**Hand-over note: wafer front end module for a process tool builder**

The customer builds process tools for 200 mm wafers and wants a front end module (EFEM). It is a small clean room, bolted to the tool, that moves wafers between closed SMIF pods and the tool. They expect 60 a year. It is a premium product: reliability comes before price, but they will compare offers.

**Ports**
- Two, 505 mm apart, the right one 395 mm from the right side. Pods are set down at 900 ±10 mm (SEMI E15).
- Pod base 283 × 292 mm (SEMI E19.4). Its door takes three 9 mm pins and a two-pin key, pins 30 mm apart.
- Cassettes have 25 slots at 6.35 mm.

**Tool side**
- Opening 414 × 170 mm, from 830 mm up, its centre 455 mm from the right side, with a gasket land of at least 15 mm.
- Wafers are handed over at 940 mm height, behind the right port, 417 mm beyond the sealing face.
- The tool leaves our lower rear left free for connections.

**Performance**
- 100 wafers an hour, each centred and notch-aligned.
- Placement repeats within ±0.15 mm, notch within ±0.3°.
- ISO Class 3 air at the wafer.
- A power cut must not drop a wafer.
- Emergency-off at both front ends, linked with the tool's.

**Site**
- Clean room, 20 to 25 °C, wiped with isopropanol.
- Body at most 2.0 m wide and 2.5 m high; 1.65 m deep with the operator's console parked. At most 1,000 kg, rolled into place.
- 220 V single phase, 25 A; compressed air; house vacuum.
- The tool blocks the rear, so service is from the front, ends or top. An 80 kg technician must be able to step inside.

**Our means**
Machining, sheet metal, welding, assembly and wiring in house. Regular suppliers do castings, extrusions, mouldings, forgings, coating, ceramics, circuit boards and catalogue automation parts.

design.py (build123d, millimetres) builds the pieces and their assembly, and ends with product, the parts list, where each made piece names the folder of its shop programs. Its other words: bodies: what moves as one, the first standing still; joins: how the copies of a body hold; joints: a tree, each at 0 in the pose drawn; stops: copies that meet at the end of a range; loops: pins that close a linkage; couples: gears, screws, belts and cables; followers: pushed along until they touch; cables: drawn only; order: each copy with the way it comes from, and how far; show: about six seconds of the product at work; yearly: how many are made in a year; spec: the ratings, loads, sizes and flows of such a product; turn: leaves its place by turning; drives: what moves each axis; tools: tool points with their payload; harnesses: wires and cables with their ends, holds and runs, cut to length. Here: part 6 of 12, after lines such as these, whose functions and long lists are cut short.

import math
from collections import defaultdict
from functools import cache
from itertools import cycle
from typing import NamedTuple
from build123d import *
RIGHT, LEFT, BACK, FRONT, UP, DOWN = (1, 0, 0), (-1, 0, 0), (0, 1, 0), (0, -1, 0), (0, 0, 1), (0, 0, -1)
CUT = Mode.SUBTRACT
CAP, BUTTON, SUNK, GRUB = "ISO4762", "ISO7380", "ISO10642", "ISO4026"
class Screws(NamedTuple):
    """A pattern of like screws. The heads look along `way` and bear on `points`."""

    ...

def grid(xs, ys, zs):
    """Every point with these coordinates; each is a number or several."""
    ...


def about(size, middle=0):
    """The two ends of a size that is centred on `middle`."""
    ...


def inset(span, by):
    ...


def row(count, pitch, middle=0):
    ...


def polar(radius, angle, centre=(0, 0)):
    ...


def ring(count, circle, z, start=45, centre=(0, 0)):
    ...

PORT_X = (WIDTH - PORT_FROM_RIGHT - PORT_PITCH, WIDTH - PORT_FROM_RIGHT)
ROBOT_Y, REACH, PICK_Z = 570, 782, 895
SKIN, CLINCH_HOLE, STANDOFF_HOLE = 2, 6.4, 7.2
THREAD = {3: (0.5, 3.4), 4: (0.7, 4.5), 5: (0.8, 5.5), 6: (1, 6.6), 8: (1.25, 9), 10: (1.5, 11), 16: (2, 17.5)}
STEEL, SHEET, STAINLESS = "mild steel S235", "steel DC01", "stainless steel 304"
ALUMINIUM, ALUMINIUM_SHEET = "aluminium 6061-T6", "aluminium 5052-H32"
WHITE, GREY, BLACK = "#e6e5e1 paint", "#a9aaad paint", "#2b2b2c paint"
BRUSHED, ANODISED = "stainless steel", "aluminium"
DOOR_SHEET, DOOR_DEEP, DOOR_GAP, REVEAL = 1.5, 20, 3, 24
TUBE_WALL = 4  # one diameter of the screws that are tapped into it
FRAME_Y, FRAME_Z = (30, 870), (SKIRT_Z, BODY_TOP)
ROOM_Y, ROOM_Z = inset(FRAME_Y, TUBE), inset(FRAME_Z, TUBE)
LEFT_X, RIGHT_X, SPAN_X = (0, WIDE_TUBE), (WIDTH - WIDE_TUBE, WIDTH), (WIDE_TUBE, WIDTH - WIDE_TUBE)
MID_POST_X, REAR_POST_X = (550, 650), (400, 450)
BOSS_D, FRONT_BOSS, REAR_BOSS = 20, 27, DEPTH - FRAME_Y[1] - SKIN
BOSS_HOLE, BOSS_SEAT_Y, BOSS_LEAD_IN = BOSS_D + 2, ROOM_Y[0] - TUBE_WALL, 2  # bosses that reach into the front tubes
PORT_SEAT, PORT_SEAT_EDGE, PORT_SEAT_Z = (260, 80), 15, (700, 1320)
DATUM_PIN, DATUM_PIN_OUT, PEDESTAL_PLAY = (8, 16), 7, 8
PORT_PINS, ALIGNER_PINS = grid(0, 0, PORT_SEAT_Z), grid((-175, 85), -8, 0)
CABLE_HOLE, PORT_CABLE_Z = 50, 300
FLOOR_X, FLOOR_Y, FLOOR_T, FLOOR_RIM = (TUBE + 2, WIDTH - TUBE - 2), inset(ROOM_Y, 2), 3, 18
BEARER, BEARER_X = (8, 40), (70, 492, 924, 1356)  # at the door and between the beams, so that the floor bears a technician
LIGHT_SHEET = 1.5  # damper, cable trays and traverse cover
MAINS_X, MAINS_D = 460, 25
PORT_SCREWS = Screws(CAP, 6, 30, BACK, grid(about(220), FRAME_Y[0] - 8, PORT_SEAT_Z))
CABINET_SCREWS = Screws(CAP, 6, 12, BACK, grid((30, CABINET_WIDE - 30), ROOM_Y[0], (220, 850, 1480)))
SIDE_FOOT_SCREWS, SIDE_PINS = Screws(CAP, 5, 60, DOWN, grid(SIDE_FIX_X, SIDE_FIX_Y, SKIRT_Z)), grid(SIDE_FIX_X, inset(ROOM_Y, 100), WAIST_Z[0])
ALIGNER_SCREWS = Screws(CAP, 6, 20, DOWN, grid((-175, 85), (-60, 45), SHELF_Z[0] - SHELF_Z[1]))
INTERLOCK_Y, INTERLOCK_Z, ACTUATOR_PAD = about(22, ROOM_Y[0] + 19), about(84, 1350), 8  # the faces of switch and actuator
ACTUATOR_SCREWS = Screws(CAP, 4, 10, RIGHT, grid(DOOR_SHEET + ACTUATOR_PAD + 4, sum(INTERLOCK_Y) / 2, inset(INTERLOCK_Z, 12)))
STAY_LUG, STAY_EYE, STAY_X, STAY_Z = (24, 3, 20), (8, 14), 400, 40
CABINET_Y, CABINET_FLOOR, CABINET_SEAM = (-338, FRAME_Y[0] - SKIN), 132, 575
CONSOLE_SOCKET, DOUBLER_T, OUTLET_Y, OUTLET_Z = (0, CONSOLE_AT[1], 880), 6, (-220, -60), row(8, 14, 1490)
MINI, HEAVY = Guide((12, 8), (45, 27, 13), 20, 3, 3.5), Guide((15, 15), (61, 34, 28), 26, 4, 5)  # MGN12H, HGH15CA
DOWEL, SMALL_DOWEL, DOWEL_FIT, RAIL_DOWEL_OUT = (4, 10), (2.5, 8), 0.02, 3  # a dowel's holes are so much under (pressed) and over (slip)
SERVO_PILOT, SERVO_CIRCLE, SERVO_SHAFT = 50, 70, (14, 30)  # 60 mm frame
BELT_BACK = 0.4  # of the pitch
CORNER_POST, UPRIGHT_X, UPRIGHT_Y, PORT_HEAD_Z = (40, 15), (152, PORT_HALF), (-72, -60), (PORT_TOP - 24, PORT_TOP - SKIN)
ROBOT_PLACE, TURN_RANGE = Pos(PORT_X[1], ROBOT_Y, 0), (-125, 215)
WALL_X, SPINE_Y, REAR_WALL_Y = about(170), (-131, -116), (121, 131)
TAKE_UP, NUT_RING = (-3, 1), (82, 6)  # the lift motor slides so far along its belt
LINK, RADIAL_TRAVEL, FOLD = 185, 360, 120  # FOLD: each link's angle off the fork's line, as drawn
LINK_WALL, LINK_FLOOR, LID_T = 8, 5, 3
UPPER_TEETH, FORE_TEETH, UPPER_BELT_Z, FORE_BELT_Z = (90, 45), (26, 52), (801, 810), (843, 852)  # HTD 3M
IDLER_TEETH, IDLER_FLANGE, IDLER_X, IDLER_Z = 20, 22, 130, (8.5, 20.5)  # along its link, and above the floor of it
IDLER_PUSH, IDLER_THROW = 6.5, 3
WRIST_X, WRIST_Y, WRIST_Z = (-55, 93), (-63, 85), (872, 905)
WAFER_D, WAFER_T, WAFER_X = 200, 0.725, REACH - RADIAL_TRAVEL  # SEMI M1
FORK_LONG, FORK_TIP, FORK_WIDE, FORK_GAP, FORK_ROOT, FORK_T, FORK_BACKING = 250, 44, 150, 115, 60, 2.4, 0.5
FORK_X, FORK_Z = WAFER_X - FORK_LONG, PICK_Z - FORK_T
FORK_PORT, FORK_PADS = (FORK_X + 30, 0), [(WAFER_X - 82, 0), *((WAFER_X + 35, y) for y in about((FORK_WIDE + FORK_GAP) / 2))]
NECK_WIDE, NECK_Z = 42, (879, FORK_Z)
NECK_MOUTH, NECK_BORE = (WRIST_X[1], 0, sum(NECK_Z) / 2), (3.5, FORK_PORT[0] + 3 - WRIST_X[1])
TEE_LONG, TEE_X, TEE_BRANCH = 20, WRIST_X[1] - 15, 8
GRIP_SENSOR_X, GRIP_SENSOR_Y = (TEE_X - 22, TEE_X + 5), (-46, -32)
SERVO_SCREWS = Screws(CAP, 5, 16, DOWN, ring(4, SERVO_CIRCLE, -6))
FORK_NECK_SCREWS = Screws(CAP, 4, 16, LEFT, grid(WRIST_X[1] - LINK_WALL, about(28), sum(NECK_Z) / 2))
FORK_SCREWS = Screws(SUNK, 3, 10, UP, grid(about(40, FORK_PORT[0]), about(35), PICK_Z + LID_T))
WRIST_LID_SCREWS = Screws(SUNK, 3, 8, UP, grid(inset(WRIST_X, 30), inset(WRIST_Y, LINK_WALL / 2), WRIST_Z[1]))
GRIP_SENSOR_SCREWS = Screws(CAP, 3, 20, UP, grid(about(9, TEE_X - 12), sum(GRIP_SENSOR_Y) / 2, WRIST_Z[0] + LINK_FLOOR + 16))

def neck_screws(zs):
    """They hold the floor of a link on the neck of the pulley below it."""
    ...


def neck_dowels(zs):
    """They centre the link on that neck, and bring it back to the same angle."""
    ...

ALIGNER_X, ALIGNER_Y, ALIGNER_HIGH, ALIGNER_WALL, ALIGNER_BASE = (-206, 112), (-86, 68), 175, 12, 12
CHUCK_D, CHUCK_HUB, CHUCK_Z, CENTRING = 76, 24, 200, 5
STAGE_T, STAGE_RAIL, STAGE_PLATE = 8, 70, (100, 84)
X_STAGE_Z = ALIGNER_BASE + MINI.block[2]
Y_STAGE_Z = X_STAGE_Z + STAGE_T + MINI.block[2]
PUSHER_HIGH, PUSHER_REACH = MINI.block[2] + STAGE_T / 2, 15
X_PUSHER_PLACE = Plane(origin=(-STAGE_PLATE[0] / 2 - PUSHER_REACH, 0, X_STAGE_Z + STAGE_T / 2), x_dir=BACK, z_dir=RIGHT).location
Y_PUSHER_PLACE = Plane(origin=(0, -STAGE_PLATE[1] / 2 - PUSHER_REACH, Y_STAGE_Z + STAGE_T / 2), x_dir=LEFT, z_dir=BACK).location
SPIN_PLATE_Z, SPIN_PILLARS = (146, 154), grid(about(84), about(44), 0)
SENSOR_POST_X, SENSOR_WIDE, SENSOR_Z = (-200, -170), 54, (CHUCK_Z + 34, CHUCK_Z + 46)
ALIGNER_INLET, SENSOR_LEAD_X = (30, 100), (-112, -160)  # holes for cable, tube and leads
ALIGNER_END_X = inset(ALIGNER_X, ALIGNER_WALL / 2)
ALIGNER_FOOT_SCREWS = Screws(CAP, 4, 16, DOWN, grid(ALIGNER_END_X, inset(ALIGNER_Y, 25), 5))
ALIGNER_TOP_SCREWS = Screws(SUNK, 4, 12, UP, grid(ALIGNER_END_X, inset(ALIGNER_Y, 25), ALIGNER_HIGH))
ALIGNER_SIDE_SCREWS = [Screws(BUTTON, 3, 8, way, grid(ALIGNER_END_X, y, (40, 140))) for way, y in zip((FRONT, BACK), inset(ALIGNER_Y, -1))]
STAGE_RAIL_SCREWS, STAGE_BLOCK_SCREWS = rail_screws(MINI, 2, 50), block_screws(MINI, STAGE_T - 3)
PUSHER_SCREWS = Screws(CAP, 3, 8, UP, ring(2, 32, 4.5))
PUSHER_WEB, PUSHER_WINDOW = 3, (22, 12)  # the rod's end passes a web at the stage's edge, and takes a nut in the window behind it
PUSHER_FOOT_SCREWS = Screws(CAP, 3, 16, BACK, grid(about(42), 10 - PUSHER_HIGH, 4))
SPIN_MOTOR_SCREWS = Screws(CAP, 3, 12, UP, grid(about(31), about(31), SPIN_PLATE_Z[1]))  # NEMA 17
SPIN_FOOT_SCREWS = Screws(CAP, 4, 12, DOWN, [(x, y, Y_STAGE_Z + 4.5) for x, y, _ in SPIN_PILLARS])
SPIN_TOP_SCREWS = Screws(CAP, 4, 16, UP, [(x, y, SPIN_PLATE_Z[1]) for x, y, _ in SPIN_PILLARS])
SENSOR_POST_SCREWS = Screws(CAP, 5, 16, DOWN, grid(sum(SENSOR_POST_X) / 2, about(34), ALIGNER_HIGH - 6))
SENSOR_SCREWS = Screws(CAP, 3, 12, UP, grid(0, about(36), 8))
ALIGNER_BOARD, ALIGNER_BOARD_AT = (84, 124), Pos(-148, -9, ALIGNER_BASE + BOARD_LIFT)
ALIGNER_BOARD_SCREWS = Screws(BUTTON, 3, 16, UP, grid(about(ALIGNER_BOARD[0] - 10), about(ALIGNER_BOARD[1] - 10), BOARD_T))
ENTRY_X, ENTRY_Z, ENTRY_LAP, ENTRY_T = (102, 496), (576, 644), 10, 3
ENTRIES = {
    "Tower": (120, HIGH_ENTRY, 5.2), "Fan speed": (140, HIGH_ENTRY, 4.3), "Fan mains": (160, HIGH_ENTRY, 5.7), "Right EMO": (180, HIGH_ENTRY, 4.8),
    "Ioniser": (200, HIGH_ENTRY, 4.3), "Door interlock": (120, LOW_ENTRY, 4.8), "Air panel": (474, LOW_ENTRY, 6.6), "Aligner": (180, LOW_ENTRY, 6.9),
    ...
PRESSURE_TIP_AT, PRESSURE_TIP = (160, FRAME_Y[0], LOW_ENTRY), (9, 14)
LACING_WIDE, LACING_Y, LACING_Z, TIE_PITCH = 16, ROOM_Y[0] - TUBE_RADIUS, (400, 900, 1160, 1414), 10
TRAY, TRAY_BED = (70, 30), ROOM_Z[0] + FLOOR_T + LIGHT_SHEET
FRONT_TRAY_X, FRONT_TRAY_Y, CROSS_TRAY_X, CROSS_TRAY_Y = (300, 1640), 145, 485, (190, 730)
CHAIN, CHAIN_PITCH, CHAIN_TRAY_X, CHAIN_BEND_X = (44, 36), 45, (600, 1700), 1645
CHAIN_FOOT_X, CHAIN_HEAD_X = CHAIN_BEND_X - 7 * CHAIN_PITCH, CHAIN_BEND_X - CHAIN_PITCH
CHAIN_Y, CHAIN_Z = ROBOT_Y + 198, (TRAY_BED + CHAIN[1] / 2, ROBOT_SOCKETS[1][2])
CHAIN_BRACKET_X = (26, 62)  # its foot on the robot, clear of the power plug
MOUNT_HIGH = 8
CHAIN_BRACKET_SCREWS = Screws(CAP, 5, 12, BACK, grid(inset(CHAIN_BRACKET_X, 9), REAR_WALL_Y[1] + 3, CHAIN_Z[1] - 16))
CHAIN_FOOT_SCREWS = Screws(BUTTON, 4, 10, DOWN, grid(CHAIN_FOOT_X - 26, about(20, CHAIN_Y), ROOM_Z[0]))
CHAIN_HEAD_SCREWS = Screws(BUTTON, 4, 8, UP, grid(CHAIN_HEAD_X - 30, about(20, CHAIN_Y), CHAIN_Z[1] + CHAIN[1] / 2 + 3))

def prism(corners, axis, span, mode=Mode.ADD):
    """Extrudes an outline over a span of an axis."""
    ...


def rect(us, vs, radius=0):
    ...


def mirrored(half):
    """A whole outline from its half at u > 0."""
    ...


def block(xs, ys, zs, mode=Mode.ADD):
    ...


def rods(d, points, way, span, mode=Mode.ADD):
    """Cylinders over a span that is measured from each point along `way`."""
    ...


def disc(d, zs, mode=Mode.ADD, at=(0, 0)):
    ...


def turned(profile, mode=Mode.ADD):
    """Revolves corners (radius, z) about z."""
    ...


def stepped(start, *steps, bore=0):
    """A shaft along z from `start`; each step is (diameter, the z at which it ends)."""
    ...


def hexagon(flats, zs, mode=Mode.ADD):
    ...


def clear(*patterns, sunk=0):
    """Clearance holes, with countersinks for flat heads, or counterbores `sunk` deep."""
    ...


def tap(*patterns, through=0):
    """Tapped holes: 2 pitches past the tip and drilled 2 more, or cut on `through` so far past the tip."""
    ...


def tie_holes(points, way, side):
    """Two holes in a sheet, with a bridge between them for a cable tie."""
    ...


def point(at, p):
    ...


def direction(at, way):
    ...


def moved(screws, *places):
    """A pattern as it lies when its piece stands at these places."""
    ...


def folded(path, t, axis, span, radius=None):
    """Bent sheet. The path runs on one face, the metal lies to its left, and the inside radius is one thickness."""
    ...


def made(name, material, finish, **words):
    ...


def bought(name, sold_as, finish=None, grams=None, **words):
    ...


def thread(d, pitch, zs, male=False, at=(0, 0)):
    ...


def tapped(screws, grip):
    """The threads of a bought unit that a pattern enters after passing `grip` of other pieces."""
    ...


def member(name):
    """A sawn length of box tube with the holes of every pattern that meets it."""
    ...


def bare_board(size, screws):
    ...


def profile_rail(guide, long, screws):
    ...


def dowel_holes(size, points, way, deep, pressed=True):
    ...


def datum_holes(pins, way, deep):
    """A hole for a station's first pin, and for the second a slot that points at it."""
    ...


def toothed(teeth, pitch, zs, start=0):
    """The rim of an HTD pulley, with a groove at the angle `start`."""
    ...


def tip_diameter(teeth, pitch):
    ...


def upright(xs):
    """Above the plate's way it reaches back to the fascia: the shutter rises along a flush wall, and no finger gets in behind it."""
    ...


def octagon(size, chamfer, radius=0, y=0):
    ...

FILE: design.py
def link_belt(teeth, zs):
    """A link's belt, round both pulleys and both idlers: it is never bent backward."""
    far, (x, y, _) = (LINK, 0), idler_places(teeth, zs)[1].position
    a, b, c = (tip_diameter(n, 3) / 2 for n in (*teeth, IDLER_TEETH))
    leaves = math.degrees(math.atan2(y, x) + math.acos((a - c) / math.hypot(x, y)))
    meets = math.degrees(math.atan2(y, x - LINK) - math.acos((b - c) / math.hypot(x - LINK, y)))
    for back, mode in ((BELT_BACK * 3, Mode.ADD), (0, CUT)):
        with BuildSketch(Plane.XY.offset(zs[0])) as loop:
            with BuildLine():
                ThreePointArc(*(polar(a + back, angle) for angle in (leaves, 180, -leaves)))
                ThreePointArc(*(polar(b + back, angle, far) for angle in (meets, 0, -meets)))
                for side in (1, -1):
                    over = [polar(c + back, side * angle, (x, side * y)) for angle in (leaves, (leaves + meets) / 2, meets)]
                    Line(polar(a + back, side * leaves), over[0])
                    ThreePointArc(*over)
                    Line(over[2], polar(b + back, side * meets, far))
            make_face()
        extrude(loop.sketch, zs[1] - zs[0], dir=UP, mode=mode)


@bought("Upper belt", "timing belt HTD 576-3M-9, polyurethane", "black rubber", 12, material="rubber PU")
def make_upper_belt():
    with BuildPart() as loop:
        link_belt(UPPER_TEETH, UPPER_BELT_Z)
    return loop.part


@bought("Forearm belt", "timing belt HTD 489-3M-9, polyurethane", "black rubber", 10, material="rubber PU")
def make_forearm_belt():
    with BuildPart() as loop:
        link_belt(FORE_TEETH, FORE_BELT_Z)
    return loop.part


IDLER = "flanged toothed idler HTD 20-3M-9 with ball bearings, on an M4 stud with eccentric locking bush, throw 3"


def idler_places(teeth, zs):
    """On the floor of a link, inside each strand of its belt, which their flanges keep from running down."""
    near, far, own = (tip_diameter(n, 3) / 2 for n in (*teeth, IDLER_TEETH))
    slope = (far - near) / LINK
    y = (near + slope * IDLER_X + IDLER_PUSH - own) / math.sqrt(1 - slope ** 2)
    return [Pos(IDLER_X, side * y, zs[0] + LINK_FLOOR) for side in (-1, 1)]


@bought("Idler stud", IDLER, BRUSHED, 7, threads=[thread(4, 0.7, (0, 0.5 - LINK_FLOOR), male=True, at=(-IDLER_THROW, 0))])
def make_idler_stud():
    with BuildPart() as stud:
        stepped(0, (12, IDLER_Z[0] - 1), (9, IDLER_Z[0] - 0.05), (6, IDLER_Z[1] + 0.05), (8, IDLER_Z[1] + 2))
        disc(4, (0.5 - LINK_FLOOR, 0), at=(-IDLER_THROW, 0))
        hexagon(3, (IDLER_Z[1] - 1, IDLER_Z[1] + 2), CUT)
    return stud.part


@bought("Idler roller", IDLER, ANODISED, 9)
def make_idler_roller():
    rim = inset(IDLER_Z, 1)
    with BuildPart() as roller:
        toothed(IDLER_TEETH, 3, rim)
        for flange in zip(IDLER_Z, rim):
            disc(IDLER_FLANGE, flange)
        disc(6.06, IDLER_Z, CUT)
    return roller.part


@made("Wrist housing", ALUMINIUM, ANODISED)
def make_wrist_housing():
    floor = WRIST_Z[0] + LINK_FLOOR
    with BuildPart() as housing:
        prism(rect(WRIST_X, WRIST_Y, 10), "Z", (WRIST_Z[0], WRIST_Z[1] - LID_T))
        prism(rect(inset(WRIST_X, LINK_WALL), inset(WRIST_Y, LINK_WALL), 6.5), "Z", (floor, WRIST_Z[1]), CUT)
        rods(10, [(WRIST_X[1], 0, sum(NECK_Z) / 2)], LEFT, (0, LINK_WALL), CUT)
        disc(23, WRIST_Z, CUT)
        clear(neck_screws(WRIST_Z), FORK_NECK_SCREWS)
        dowel_holes(SMALL_DOWEL, neck_dowels(WRIST_Z), UP, LINK_FLOOR, pressed=False)
        tap(WRIST_LID_SCREWS)
        tap(GRIP_SENSOR_SCREWS, through=2)
    return housing.part


@made("Wrist lid", ALUMINIUM, ANODISED)
def make_wrist_lid():
    with BuildPart() as lid:
        prism(rect(WRIST_X, WRIST_Y, 10), "Z", (WRIST_Z[1] - LID_T, WRIST_Z[1]))
        clear(WRIST_LID_SCREWS)
    return lid.part


@bought("Grip sensor", "miniature vacuum sensor 0 to -101 kPa, 24 V, push-in 2 mm", "black plastic", 12)
def make_grip_sensor():
    """It reads next to the fork, past the arm's thin tube: about -4 kPa with the cups open and -60 with a wafer on them."""
    with BuildPart() as sensor:
        prism(rect(GRIP_SENSOR_X, GRIP_SENSOR_Y, 2), "Z", (WRIST_Z[0] + LINK_FLOOR, GRIP_SENSOR_SCREWS.points[0][2]))
        clear(GRIP_SENSOR_SCREWS)
    return sensor.part


FORK_SEAT = (FORK_X, FORK_X + FORK_ROOT)


@made("Fork neck", ALUMINIUM, ANODISED)
def make_fork_neck():
    """Its bore leads the vacuum to the fork."""
    half = [(NECK_WIDE / 2, WRIST_X[1]), (NECK_WIDE / 2, FORK_X - 9, 6), (FORK_ROOT / 2, FORK_X, 3), (FORK_ROOT / 2, FORK_SEAT[1], 3)]
    with BuildPart() as neck:
        prism([(x, y, *r) for y, x, *r in mirrored(half)], "Z", NECK_Z)
        rods(NECK_BORE[0], [NECK_MOUTH], RIGHT, (0, NECK_BORE[1]), CUT)
        tap(Screws(CAP, 5, 4, LEFT, [NECK_MOUTH]))
        disc(2.5, (NECK_MOUTH[2], FORK_Z), CUT, FORK_PORT)
        tap(FORK_NECK_SCREWS, FORK_SCREWS)
    return neck.part


@bought("Vacuum fitting", "push-in swivel run tee M5 for 2 mm tube", "nickel", 5, threads=[thread(5, 0.8, (0, -4), male=True)])
def make_vacuum_fitting():
    with BuildPart() as fitting:
        stepped(-4, (5, 0), (8, TEE_LONG))
        for d, mode in ((6, Mode.ADD), (2, CUT)):
            rods(d, [(0, 0, NECK_MOUTH[0] - TEE_X)], RIGHT, (0, TEE_BRANCH), mode)
        disc(2, (-4, TEE_LONG), CUT)
    return fitting.part


def fork_shape(zs):
    tip, tine = WAFER_X + FORK_TIP, (FORK_WIDE - FORK_GAP) / 4 - 0.25
    half = [(FORK_ROOT / 2, FORK_X, 3), (FORK_ROOT / 2, FORK_X + 72, 20), (FORK_WIDE / 2, FORK_X + 118, 20), (FORK_WIDE / 2, tip, tine),
            (FORK_GAP / 2, tip, tine), (FORK_GAP / 2, WAFER_X - 68, 45)]
    prism([(x, y, r) for y, x, r in mirrored(half)], "Z", zs)
    rods(THREAD[3][1], FORK_SCREWS.points, DOWN, (0, 10), CUT)


@made("Fork", "ceramic Al2O3", "#f1ede0 plastic")
def make_fork():
    """Three suction cups on top, joined by a channel in the underside that the backing closes."""
    under = FORK_Z + FORK_BACKING
    with BuildPart() as fork:
        fork_shape((under, PICK_Z))
        with BuildSketch(Plane.XY.offset(under)) as channel:
            for x, y in FORK_PADS[1:]:
                run = [FORK_PORT, FORK_PADS[0], (FORK_PADS[0][0], y), (x, y)]
                for a, b in zip(run, run[1:]):
                    SlotCenterPoint(((a[0] + b[0]) / 2, (a[1] + b[1]) / 2), b, 3)
        extrude(channel.sketch, 0.8, dir=UP, mode=CUT)
        rods(10, [(*p, PICK_Z) for p in FORK_PADS], DOWN, (0, 0.3), CUT)
        rods(2, [(*p, PICK_Z) for p in FORK_PADS], DOWN, (0, FORK_T), CUT)
    return fork.part


@made("Fork backing", "ceramic Al2O3", "#f1ede0 plastic")
def make_fork_backing():
    with BuildPart() as backing:
        fork_shape((FORK_Z, FORK_Z + FORK_BACKING))
        disc(3, (FORK_Z, PICK_Z), CUT, FORK_PORT)
    return backing.part


@made("Fork clamp", ALUMINIUM, ANODISED)
def make_fork_clamp():
    with BuildPart() as clamp:
        prism(rect(FORK_SEAT, about(FORK_ROOT), 3), "Z", (PICK_Z, PICK_Z + LID_T))
        clear(FORK_SCREWS)
    return clamp.part


@bought("Wafer", "silicon wafer 200 mm, notched", "#5c6470 paint", 53, prop=True)
def make_wafer():
    with BuildPart() as wafer:
        disc(WAFER_D, (0, WAFER_T))
        prism([(WAFER_D / 2 - 1, 0), (WAFER_D / 2 + 1, -2), (WAFER_D / 2 + 1, 2)], "Z", (0, WAFER_T), CUT)
    return wafer.part


# ---------------------------------------------------------------- Pieces: aligner
X_RAILS = [Pos(0, y, ALIGNER_BASE) for y in about(60)]
Y_RAILS = [Pos(x, 0, X_STAGE_Z + STAGE_T) * Rot(0, 0, 90) for x in about(50)]
SENSOR_PLACES = [Pos(-WAFER_D / 2, 0, ALIGNER_HIGH), Pos(-WAFER_D / 2, 0, SENSOR_Z[0]) * Rot(180, 0, 0)]


@made("Aligner base", ALUMINIUM, ANODISED)
def make_aligner_base():
    with BuildPart() as base:
        block(ALIGNER_X, ALIGNER_Y, (0, ALIGNER_BASE))
        clear(ALIGNER_FOOT_SCREWS, sunk=5)
        datum_holes(ALIGNER_PINS, UP, ALIGNER_BASE)
        tap(ALIGNER_SCREWS, moved(STAGE_RAIL_SCREWS, *X_RAILS), moved(PUSHER_FOOT_SCREWS, X_PUSHER_PLACE),
            moved(ALIGNER_BOARD_SCREWS, ALIGNER_BOARD_AT), through=10)
    return base.part


@made("Aligner board", "FR4", "green plastic")
def make_aligner_board():
    """Steps the spindle and both centring stages, and reads the edge sensor."""
    with BuildPart() as board:
        bare_board(ALIGNER_BOARD, ALIGNER_BOARD_SCREWS)
    return board.part


@made("Aligner end", ALUMINIUM, ANODISED)
def make_aligner_end():
    with BuildPart() as end:
        block(about(ALIGNER_WALL, ALIGNER_END_X[1]), ALIGNER_Y, (ALIGNER_BASE, ALIGNER_HIGH - 6))
        rods(20, [(0, *ALIGNER_INLET)], RIGHT, (0, ALIGNER_X[1]), CUT)
        tap(ALIGNER_FOOT_SCREWS, ALIGNER_TOP_SCREWS, *ALIGNER_SIDE_SCREWS)
    return end.part


@made("Aligner side", STAINLESS, BRUSHED)
def make_aligner_side():
    with BuildPart() as side:
        prism(rect(ALIGNER_X, (1, ALIGNER_HIGH), 2), "Y", (ALIGNER_Y[1], ALIGNER_Y[1] + 1))
        clear(ALIGNER_SIDE_SCREWS[1])
    return side.part


@made("Aligner top", ALUMINIUM, ANODISED)
def make_aligner_top():
    with BuildPart() as top:
        block(ALIGNER_X, ALIGNER_Y, (ALIGNER_HIGH - 6, ALIGNER_HIGH))
        disc(CHUCK_HUB + 3 * CENTRING + 3, (0, ALIGNER_HIGH), CUT)
        rods(11, grid(SENSOR_LEAD_X, 0, 0), UP, (0, ALIGNER_HIGH), CUT)
        clear(ALIGNER_TOP_SCREWS, SENSOR_POST_SCREWS)
        tap(moved(SENSOR_SCREWS, SENSOR_PLACES[0]), through=4)
    return top.part


@made("Sensor arm", ALUMINIUM, ANODISED)
def make_sensor_arm():
    (back, front), nose = SENSOR_POST_X, 22 - WAFER_D / 2
    with BuildPart() as arm:
        prism([(back, ALIGNER_HIGH), (front, ALIGNER_HIGH), (front, SENSOR_Z[0], 8.5), (nose, SENSOR_Z[0]), (nose, SENSOR_Z[1], 3), (back, SENSOR_Z[1], 8)],
              "Y", about(SENSOR_WIDE))
        tap(SENSOR_POST_SCREWS, moved(SENSOR_SCREWS, SENSOR_PLACES[1]))
    return arm.part


@bought("Edge sensor", "through-beam line sensor head, 28 mm, class 1 laser, 24 V 1 W", "black plastic", 50)
def make_edge_sensor():
    with BuildPart() as head:
        prism(rect(about(40), about(48), 3), "Z", (0, 12))
        block(about(28), about(3), (11, 12), CUT)
        clear(SENSOR_SCREWS, sunk=4)
    return head.part


@bought("Stage rail", "miniature guide rail size 12 x 70", BRUSHED, 45)
def make_stage_rail():
    with BuildPart() as rail:
        profile_rail(MINI, STAGE_RAIL, STAGE_RAIL_SCREWS)
    return rail.part


def rod_window(at):
    """A plain hole for the end of the rod of the pusher at this place, and room for its nut and a spanner."""
    wide, long = PUSHER_WINDOW
    near = PUSHER_REACH + PUSHER_WEB
    corners = [(*point(at, (u, 0, v))[:2], radius) for u, v, radius in rect(about(wide), (near, near + long), 3.5)]
    prism(corners, "Z", about(STAGE_T, at.position.Z), CUT)
    rods(THREAD[3][1], [at.position], direction(at, UP), (PUSHER_REACH, near), CUT)


@made("X stage", ALUMINIUM, ANODISED)
def make_x_stage():
    with BuildPart() as stage:
        prism(rect(about(STAGE_PLATE[0]), (Y_PUSHER_PLACE.position.Y - 2, STAGE_PLATE[1] / 2 + 4), 3), "Z", (X_STAGE_Z, X_STAGE_Z + STAGE_T))
        clear(moved(STAGE_BLOCK_SCREWS, *X_RAILS), sunk=4)
        tap(moved(STAGE_RAIL_SCREWS, *Y_RAILS), moved(PUSHER_FOOT_SCREWS, Y_PUSHER_PLACE), through=5)
        rod_window(X_PUSHER_PLACE)
    return stage.part


@made("Y stage", ALUMINIUM, ANODISED)
def make_y_stage():
    with BuildPart() as stage:
        prism(rect(about(STAGE_PLATE[0]), about(STAGE_PLATE[1]), 3), "Z", (Y_STAGE_Z, Y_STAGE_Z + STAGE_T))
        clear(moved(STAGE_BLOCK_SCREWS, *Y_RAILS), SPIN_FOOT_SCREWS, sunk=4.5)
        rod_window(Y_PUSHER_PLACE)
    return stage.part


@made("Pusher bracket", ALUMINIUM, ANODISED)
def make_pusher_bracket():
    """z runs along the rod, y up."""
    with BuildPart() as bracket:
        prism(mirrored([(26, -PUSHER_HIGH), (26, 10 - PUSHER_HIGH), (16, 10 - PUSHER_HIGH, 2), (16, 16, 3)]), "Z", (0, 8))
        disc(16, (0, 8), CUT)
        clear(PUSHER_SCREWS, sunk=4)
        clear(PUSHER_FOOT_SCREWS)
    return bracket.part


PUSHER = "captive linear stepper actuator 28 mm, stroke 10, 24 V 4 W, 50 N"


@bought("Pusher", PUSHER, "black paint", 115, threads=tapped(PUSHER_SCREWS, 4.5))
def make_pusher():
    with BuildPart() as motor:
        prism(rect(about(28), about(28), 2), "Z", (-26, 0))
        disc(15.95, (0, 8))
        disc(5.1, (-26, 8), CUT)
        disc(9, about(4 + 2 * CENTRING, -13), CUT)
        tap(PUSHER_SCREWS)
    return motor.part


@bought("Pusher rod", PUSHER, BRUSHED, 6, threads=[thread(3, 0.5, (PUSHER_REACH, PUSHER_REACH + 7), male=True)])
def make_pusher_rod():
    with BuildPart() as rod:
        stepped(-15, (8.9, -11), (5, PUSHER_REACH), (3, PUSHER_REACH + 7))
    return rod.part


@bought("Pusher nut", "ISO4032 M3", BRUSHED)
def make_pusher_nut():
    with BuildPart() as nut:
        hexagon(5.5, (0, 2.4))
        disc(3, (0, 2.4), CUT)
    return nut.part


@made("Spin pillar", ALUMINIUM, ANODISED)
def make_spin_pillar():
    high = SPIN_PLATE_Z[0] - Y_STAGE_Z - STAGE_T
    with BuildPart() as pillar:
        stepped(0, (12, high))
        tap(Screws(CAP, 4, 9, DOWN, [(0, 0, 0)]), Screws(CAP, 4, 9, UP, [(0, 0, high)]))
    return pillar.part


@made("Spin plate", ALUMINIUM, ANODISED)
def make_spin_plate():
    with BuildPart() as plate:
        prism(rect(about(STAGE_PLATE[0]), about(60), 5), "Z", SPIN_PLATE_Z)
        disc(22, SPIN_PLATE_Z, CUT)
        clear(SPIN_MOTOR_SCREWS, SPIN_TOP_SCREWS)
    return plate.part


SPIN_MOTOR = "hollow-shaft stepper NEMA 17 with encoder and vacuum rotary union, 24 V 8 W, 0.3 N m"


@bought("Spin motor", SPIN_MOTOR, "black paint", 420, threads=tapped(SPIN_MOTOR_SCREWS, 8))
def make_spin_motor():
    face = SPIN_PLATE_Z[0]
    with BuildPart() as motor:
        prism(octagon(42, 4), "Z", (face - 48, face))
        stepped(face - 80, (16, face - 62), (36, face - 48))
        disc(21.95, (face, face + 2))
        disc(8.1, (face - 70, face + 2), CUT)
        disc(4, (face - 77, face), CUT)
        rods(4, [(0, 0, face - 75)], FRONT, (0, 8), CUT)
        tap(SPIN_MOTOR_SCREWS)
    return motor.part


@bought("Spin shaft", SPIN_MOTOR, BRUSHED, 34)
def make_spin_shaft():
    with BuildPart() as shaft:
        stepped(SPIN_PLATE_Z[0] - 69.95, (8, CHUCK_Z - 10), bore=4)
        block((3.5, 5), about(8), (ALIGNER_HIGH + 2, ALIGNER_HIGH + 10), CUT)
    return shaft.part


@made("Chuck", "PEEK ESD", "black plastic")
def make_chuck():
    """It holds the wafer's back on two vacuum grooves, and passes between the fork's tines."""
    with BuildPart() as chuck:
        stepped(ALIGNER_HIGH - 8, (CHUCK_HUB, CHUCK_Z - 8), (CHUCK_D, CHUCK_Z), bore=3)
        disc(8, (0, CHUCK_Z - 10), CUT)
        for radius in (16, 32):
            turned(rect(about(2, radius), about(1, CHUCK_Z)), CUT)
        block(about(64), about(2), about(1, CHUCK_Z), CUT)
        rods(4, [(0, 0, ALIGNER_HIGH + 6)], RIGHT, (0, CHUCK_HUB / 2 + 1), CUT)
    return chuck.part


# ---------------------------------------------------------------- Pieces: cable ways
def cable_tray(middle, axis, span):
    (near, far), bottom = about(TRAY[0], middle), TRAY_BED - LIGHT_SHEET
    folded([(near, bottom + TRAY[1]), (near, bottom), (far, bottom), (far, bottom + TRAY[1])], LIGHT_SHEET, axis, span)


@made("Front tray", STAINLESS, BRUSHED)
def make_front_tray():
    with BuildPart() as channel:
        cable_tray(FRONT_TRAY_Y, "X", FRONT_TRAY_X)
    return channel.part


@made("Cross tray", STAINLESS, BRUSHED)
def make_cross_tray():
    with BuildPart() as channel:
        cable_tray(CROSS_TRAY_X, "Y", CROSS_TRAY_Y)
    return channel.part


@made("Chain tray", STAINLESS, BRUSHED)
def make_chain_tray():
    """The traverse's energy chain rolls off in it."""
    with BuildPart() as channel:
        cable_tray(CHAIN_Y, "X", CHAIN_TRAY_X)
        clear(CHAIN_FOOT_SCREWS)
    return channel.part


@made("Chain bracket", STAINLESS, BRUSHED)
def make_chain_bracket():
    root, wall, top, far = CHAIN_BRACKET_X[1], REAR_WALL_Y[1], CHAIN_Z[1] + CHAIN[1] / 2 + 3, CHAIN_Y - ROBOT_Y + CHAIN[0] / 2
    left, right = (x - PORT_X[1] for x in (CHAIN_HEAD_X - CHAIN_PITCH, CHAIN_HEAD_X))
    with BuildPart() as bracket:
        folded([(wall + 38, top), (wall, top), (wall, top - 50)], 3, "X", CHAIN_BRACKET_X)
        prism([(root, wall + 9), (right, wall + 9, 8), (right, far, 4), (left, far, 4), (left, wall + 38, 4), (root, wall + 38)], "Z", (top - 3, top))
        clear(CHAIN_BRACKET_SCREWS, moved(CHAIN_HEAD_SCREWS, ROBOT_PLACE.inverse()))
    return bracket.part


ENERGY_CHAIN = "cleanroom energy chain 32 x 26 inside, radius 100, 15 links, with end links and tie bars"


def chain_link(places):
    """Two cheeks and two crossbars, along x from pin to pin."""
    wide, high = CHAIN
    with BuildPart() as link:
        prism(rect(about(CHAIN_PITCH + high - 4), about(high), high / 2 - 1), "Y", about(wide))
        block(about(3 * CHAIN_PITCH), about(wide - 12), about(high), CUT)
        for z in about(high - 5):
            block(about(14), about(wide), about(5, z))
    with Locations(*places):
        add(link.part)


def end_link(x, z, screws):
    """It reaches back from its pin at x, and ends in a bar that the cables are tied to."""
    (wide, high), xs = CHAIN, (x - CHAIN_PITCH, x - CHAIN[1] / 2 + 1.9)
    block(xs, about(wide, CHAIN_Y), about(high, z))
    block((xs[0] - 20, xs[0]), about(wide, CHAIN_Y), (z - 14, z - 9))
    block(xs, about(wide - 12, CHAIN_Y), about(high - 10, z), CUT)
    for y in about(12, CHAIN_Y):
        block((xs[0] - 16, xs[0] - 4), about(5, y), about(high, z), CUT)
    tap(screws)

@bought("Energy chain", ENERGY_CHAIN, "black plastic", 520, material="PA6", threads=tapped(CHAIN_FOOT_SCREWS, FLOOR_T + LIGHT_SHEET))
def make_energy_chain():
    radius, bend = (CHAIN_Z[1] - CHAIN_Z[0]) / 2, Pos(CHAIN_BEND_X, CHAIN_Y, sum(CHAIN_Z) / 2)
    lower = [Pos(x + CHAIN_PITCH / 2, CHAIN_Y, CHAIN_Z[0]) for x in range(CHAIN_FOOT_X, CHAIN_BEND_X, CHAIN_PITCH)]
    with BuildPart() as chain:
        chain_link([*lower, *(bend * Rot(0, a, 0) * Pos(0, 0, radius - 2.5) for a in row(7, 180 / 7, 90)), Pos(CHAIN_HEAD_X + CHAIN_PITCH / 2, CHAIN_Y, CHAIN_Z[1])])
        end_link(CHAIN_FOOT_X + 4, CHAIN_Z[0], CHAIN_FOOT_SCREWS)
    return chain.part


@bought("Chain end link", ENERGY_CHAIN, "black plastic", 25, material="PA6", threads=tapped(CHAIN_HEAD_SCREWS, 3))
def make_chain_end_link():
    with BuildPart() as link:
        end_link(CHAIN_HEAD_X, CHAIN_Z[1], CHAIN_HEAD_SCREWS)
        root, zs = CHAIN_HEAD_X - CHAIN_PITCH, about(CHAIN[1], CHAIN_Z[1])
        for outer, inner in zip(about(CHAIN[0] + 3, CHAIN_Y), about(CHAIN[0] - 6, CHAIN_Y)):  # its cheeks lap those of the first link
            block((root, CHAIN_HEAD_X + 6), about(3, outer), zs)
            block((root + 3.5, CHAIN_HEAD_X + 6), about(6.2, inner), zs, CUT)
    return link.part


@made("Lacing bar", SHEET, WHITE)
def make_lacing_bar():
    """Its tabs are welded between two posts."""
    left, right = LEFT_X[1], MID_POST_X[0]
    with BuildPart() as bar:
        folded([(right, LACING_Y - 30), (right, LACING_Y), (left, LACING_Y), (left, LACING_Y - 30)], SKIN, "Z", about(LACING_WIDE))
        tie_holes(grid(row(21, 2 * TIE_PITCH, 320), LACING_Y, 0), FRONT, RIGHT)
    return bar.part


@made("Entry seal", "rubber EPDM", "black rubber")
def make_entry_seal():
    """Grips each cable, and keeps the cabinet's air out of the chamber."""
    with BuildPart() as seal:
        prism(rect(ENTRY_X, ENTRY_Z, 5), "Y", (FRAME_Y[0], FRAME_Y[0] + ENTRY_T))
        for x, z, d in ENTRIES.values():
            rods(d, [(x, FRAME_Y[0], z)], BACK, (0, ENTRY_T), CUT)
        rods(PRESSURE_TIP[0], [PRESSURE_TIP_AT], BACK, (0, ENTRY_T), CUT)
    return seal.part


@bought("Pressure tip", "static pressure tip with push-in bulkhead for 4 mm tube and clamp nut", "nickel", 12, material="brass C360")
def make_pressure_tip():
    with BuildPart() as tip:
        stepped(-22, (6, -8), PRESSURE_TIP)
        hexagon(12, (0, 4))
        disc(2, (-22, 0), CUT)
        disc(4, (0, PRESSURE_TIP[1]), CUT)
    return tip.part


@bought("Cable bush", "open cable bush for a 25 mm hole, 8 long", "black plastic", 2, material="PA6")
def make_cable_bush():
    with BuildPart() as bush:
        stepped(0.5 - SKIN - DOUBLER_T, (MAINS_D - 0.1, 0), (MAINS_D + 5, 1.5), bore=MAINS_D - 4)
    return bush.part


@bought("Grommet", "open grommet for a 50 mm hole in 2 mm sheet", "black rubber", 8, material="rubber EPDM")
def make_grommet():
    with BuildPart() as grommet:
        stepped(-2, (CABLE_HOLE + 1.5, 0), (CABLE_HOLE, SKIN), (CABLE_HOLE + 8, SKIN + 3), bore=38)
    return grommet.part


@bought("Tie mount", "bonded cable tie mount 16 x 16", "white plastic", 1.5, material="PA6")
def make_tie_mount():
    with BuildPart() as saddle:
        prism(rect(about(16), about(16), 2), "Z", (0, 2))
        block(about(12), about(6), (2, MOUNT_HIGH))
        block(about(6), about(6), (2, MOUNT_HIGH - 3), CUT)
    return saddle.part


@bought("Tie post", "hexagon spacer 7 x 60 with M4 stud", "nickel", 20, material="brass C360", threads=[thread(4, 0.7, (0, -6), male=True)])
def make_tie_post():
    with BuildPart() as post:
        hexagon(7, (0, 60))
        disc(4, (-6, 0))
    return post.part


@bought("Earth stud", "earth weld stud M5 x 16 with its nuts and toothed washers", "zinc steel", 6, material=STEEL)
def make_earth_stud():
    with BuildPart() as stud:
        stepped(0, (11, 4), (5, 16))
        hexagon(8, (5.5, 9.5))
    return stud.part


# ---------------------------------------------------------------- Pieces: bosses that bolt to the front frame
def frame_boss(root_y):
    """It passes the front wall of a tube and bears on the inside of its rear wall, so that the screw can't crush the tube."""
    long, radius = BOSS_SEAT_Y - root_y, BOSS_D / 2
    turned([(0, 0), (radius, 0), (radius, long - BOSS_LEAD_IN), (radius - BOSS_LEAD_IN, long), (0, long)])
    tap(CABINET_SCREWS._replace(way=UP, points=[(0, 0, long + TUBE_WALL)]))


@made("Skin boss", STEEL, WHITE)
def make_skin_boss():
    with BuildPart() as boss:
        frame_boss(SKIN)
    return boss.part


@made("Cabinet boss", STEEL, WHITE)
def make_cabinet_boss():
    with BuildPart() as boss:
        frame_boss(CABINET_Y[1])
    return boss.part


# ---------------------------------------------------------------- Pieces: belt take-up and hatch stays
@made("Motor nut ring", STAINLESS, BRUSHED)
def make_motor_nut_ring():
    """It slides under the drive plate with the lift motor, so that one key sets the belt."""
    with BuildPart() as nut:
        stepped(0, NUT_RING, bore=SERVO_PILOT + 2)
        rods(SERVO_SCREWS.d, ring(4, SERVO_CIRCLE, 0, 0), UP, (0, NUT_RING[1]), CUT)
    return nut.part


@made("Stay lug", STEEL, WHITE)
def make_stay_lug():
    long, thick, wide = STAY_LUG
    with BuildPart() as lug:
        prism([(0, -wide / 2), (0, wide / 2), (-long, wide / 2, 8), (-long, -wide / 2, 8)], "Y", (0, thick))
        rods(STAY_EYE[0], [(-STAY_EYE[1], 0, 0)], BACK, (0, thick), CUT)
    return lug.part


# ---------------------------------------------------------------- Pieces: seats, bearers and guards
@made("Port seat", STEEL, WHITE)
def make_port_seat():
    """Welded to the sill, and turned over to the lintel; it reaches through the port wall. Its origin is its pin's place on the milled face."""
    with BuildPart() as seat:
        block(about(PORT_SEAT[0]), (0, FRAME_Y[0]), (PORT_SEAT_EDGE - PORT_SEAT[1], PORT_SEAT_EDGE))
        clear(moved(PORT_SCREWS, Pos(*PORT_PINS[0]).inverse()), sunk=FRAME_Y[0])
        dowel_holes(DATUM_PIN, [(0, 0, 0)], BACK, FRAME_Y[0])
    return seat.part


@made("Floor bearer", STEEL, WHITE)
def make_floor_bearer():
    with BuildPart() as bearer:
        block(about(BEARER[0]), (0, ROOM_Y[1] - ROOM_Y[0]), (-BEARER[1], 0))
    return bearer.part


@made("Right waist rail", STEEL, WHITE)
def make_right_waist_rail():
    with BuildPart() as rail:
        home = member("Right waist rail")
        dowel_holes(DOWEL, [point(home, p) for p in SIDE_PINS], UP, TUBE_WALL)
    return rail.part


@made("Actuator pad", STEEL, WHITE)
def make_actuator_pad():
    """Welded inside the service door, so that no screw shows outside."""
    with BuildPart() as pad:
        prism(rect(INTERLOCK_Y, INTERLOCK_Z, 3), "X", (DOOR_SHEET, DOOR_SHEET + ACTUATOR_PAD))
        tap(ACTUATOR_SCREWS, through=ACTUATOR_PAD)
    return pad.part


@made("Port left upright", ALUMINIUM, BLACK)
def make_port_left_upright():
    with BuildPart() as post:
        upright([-x for x in UPRIGHT_X])
    return post.part


# ---------------------------------------------------------------- Putting it together
# Set screws, pivot screws and all screws on motors, fans and moving bodies go in with medium threadlocker
PLACES, BODIES, GROUPS = defaultdict(list), defaultdict(list, frame=[]), {}
JOINS, JOINTS, STOPS, LOOPS, COUPLES, FOLLOWERS, DRIVES, ROPES, STUDS = [], [], [], [], [], [], [], [], {}


def join(kind, copies, *others):
    for copy in [copies] if isinstance(copies, str) else copies:
        JOINS.extend([copy, other, kind] for other in others)


def place_of(copy):
    piece, _, number = copy.rpartition("-")
    return PLACES[piece][int(number) - 1]
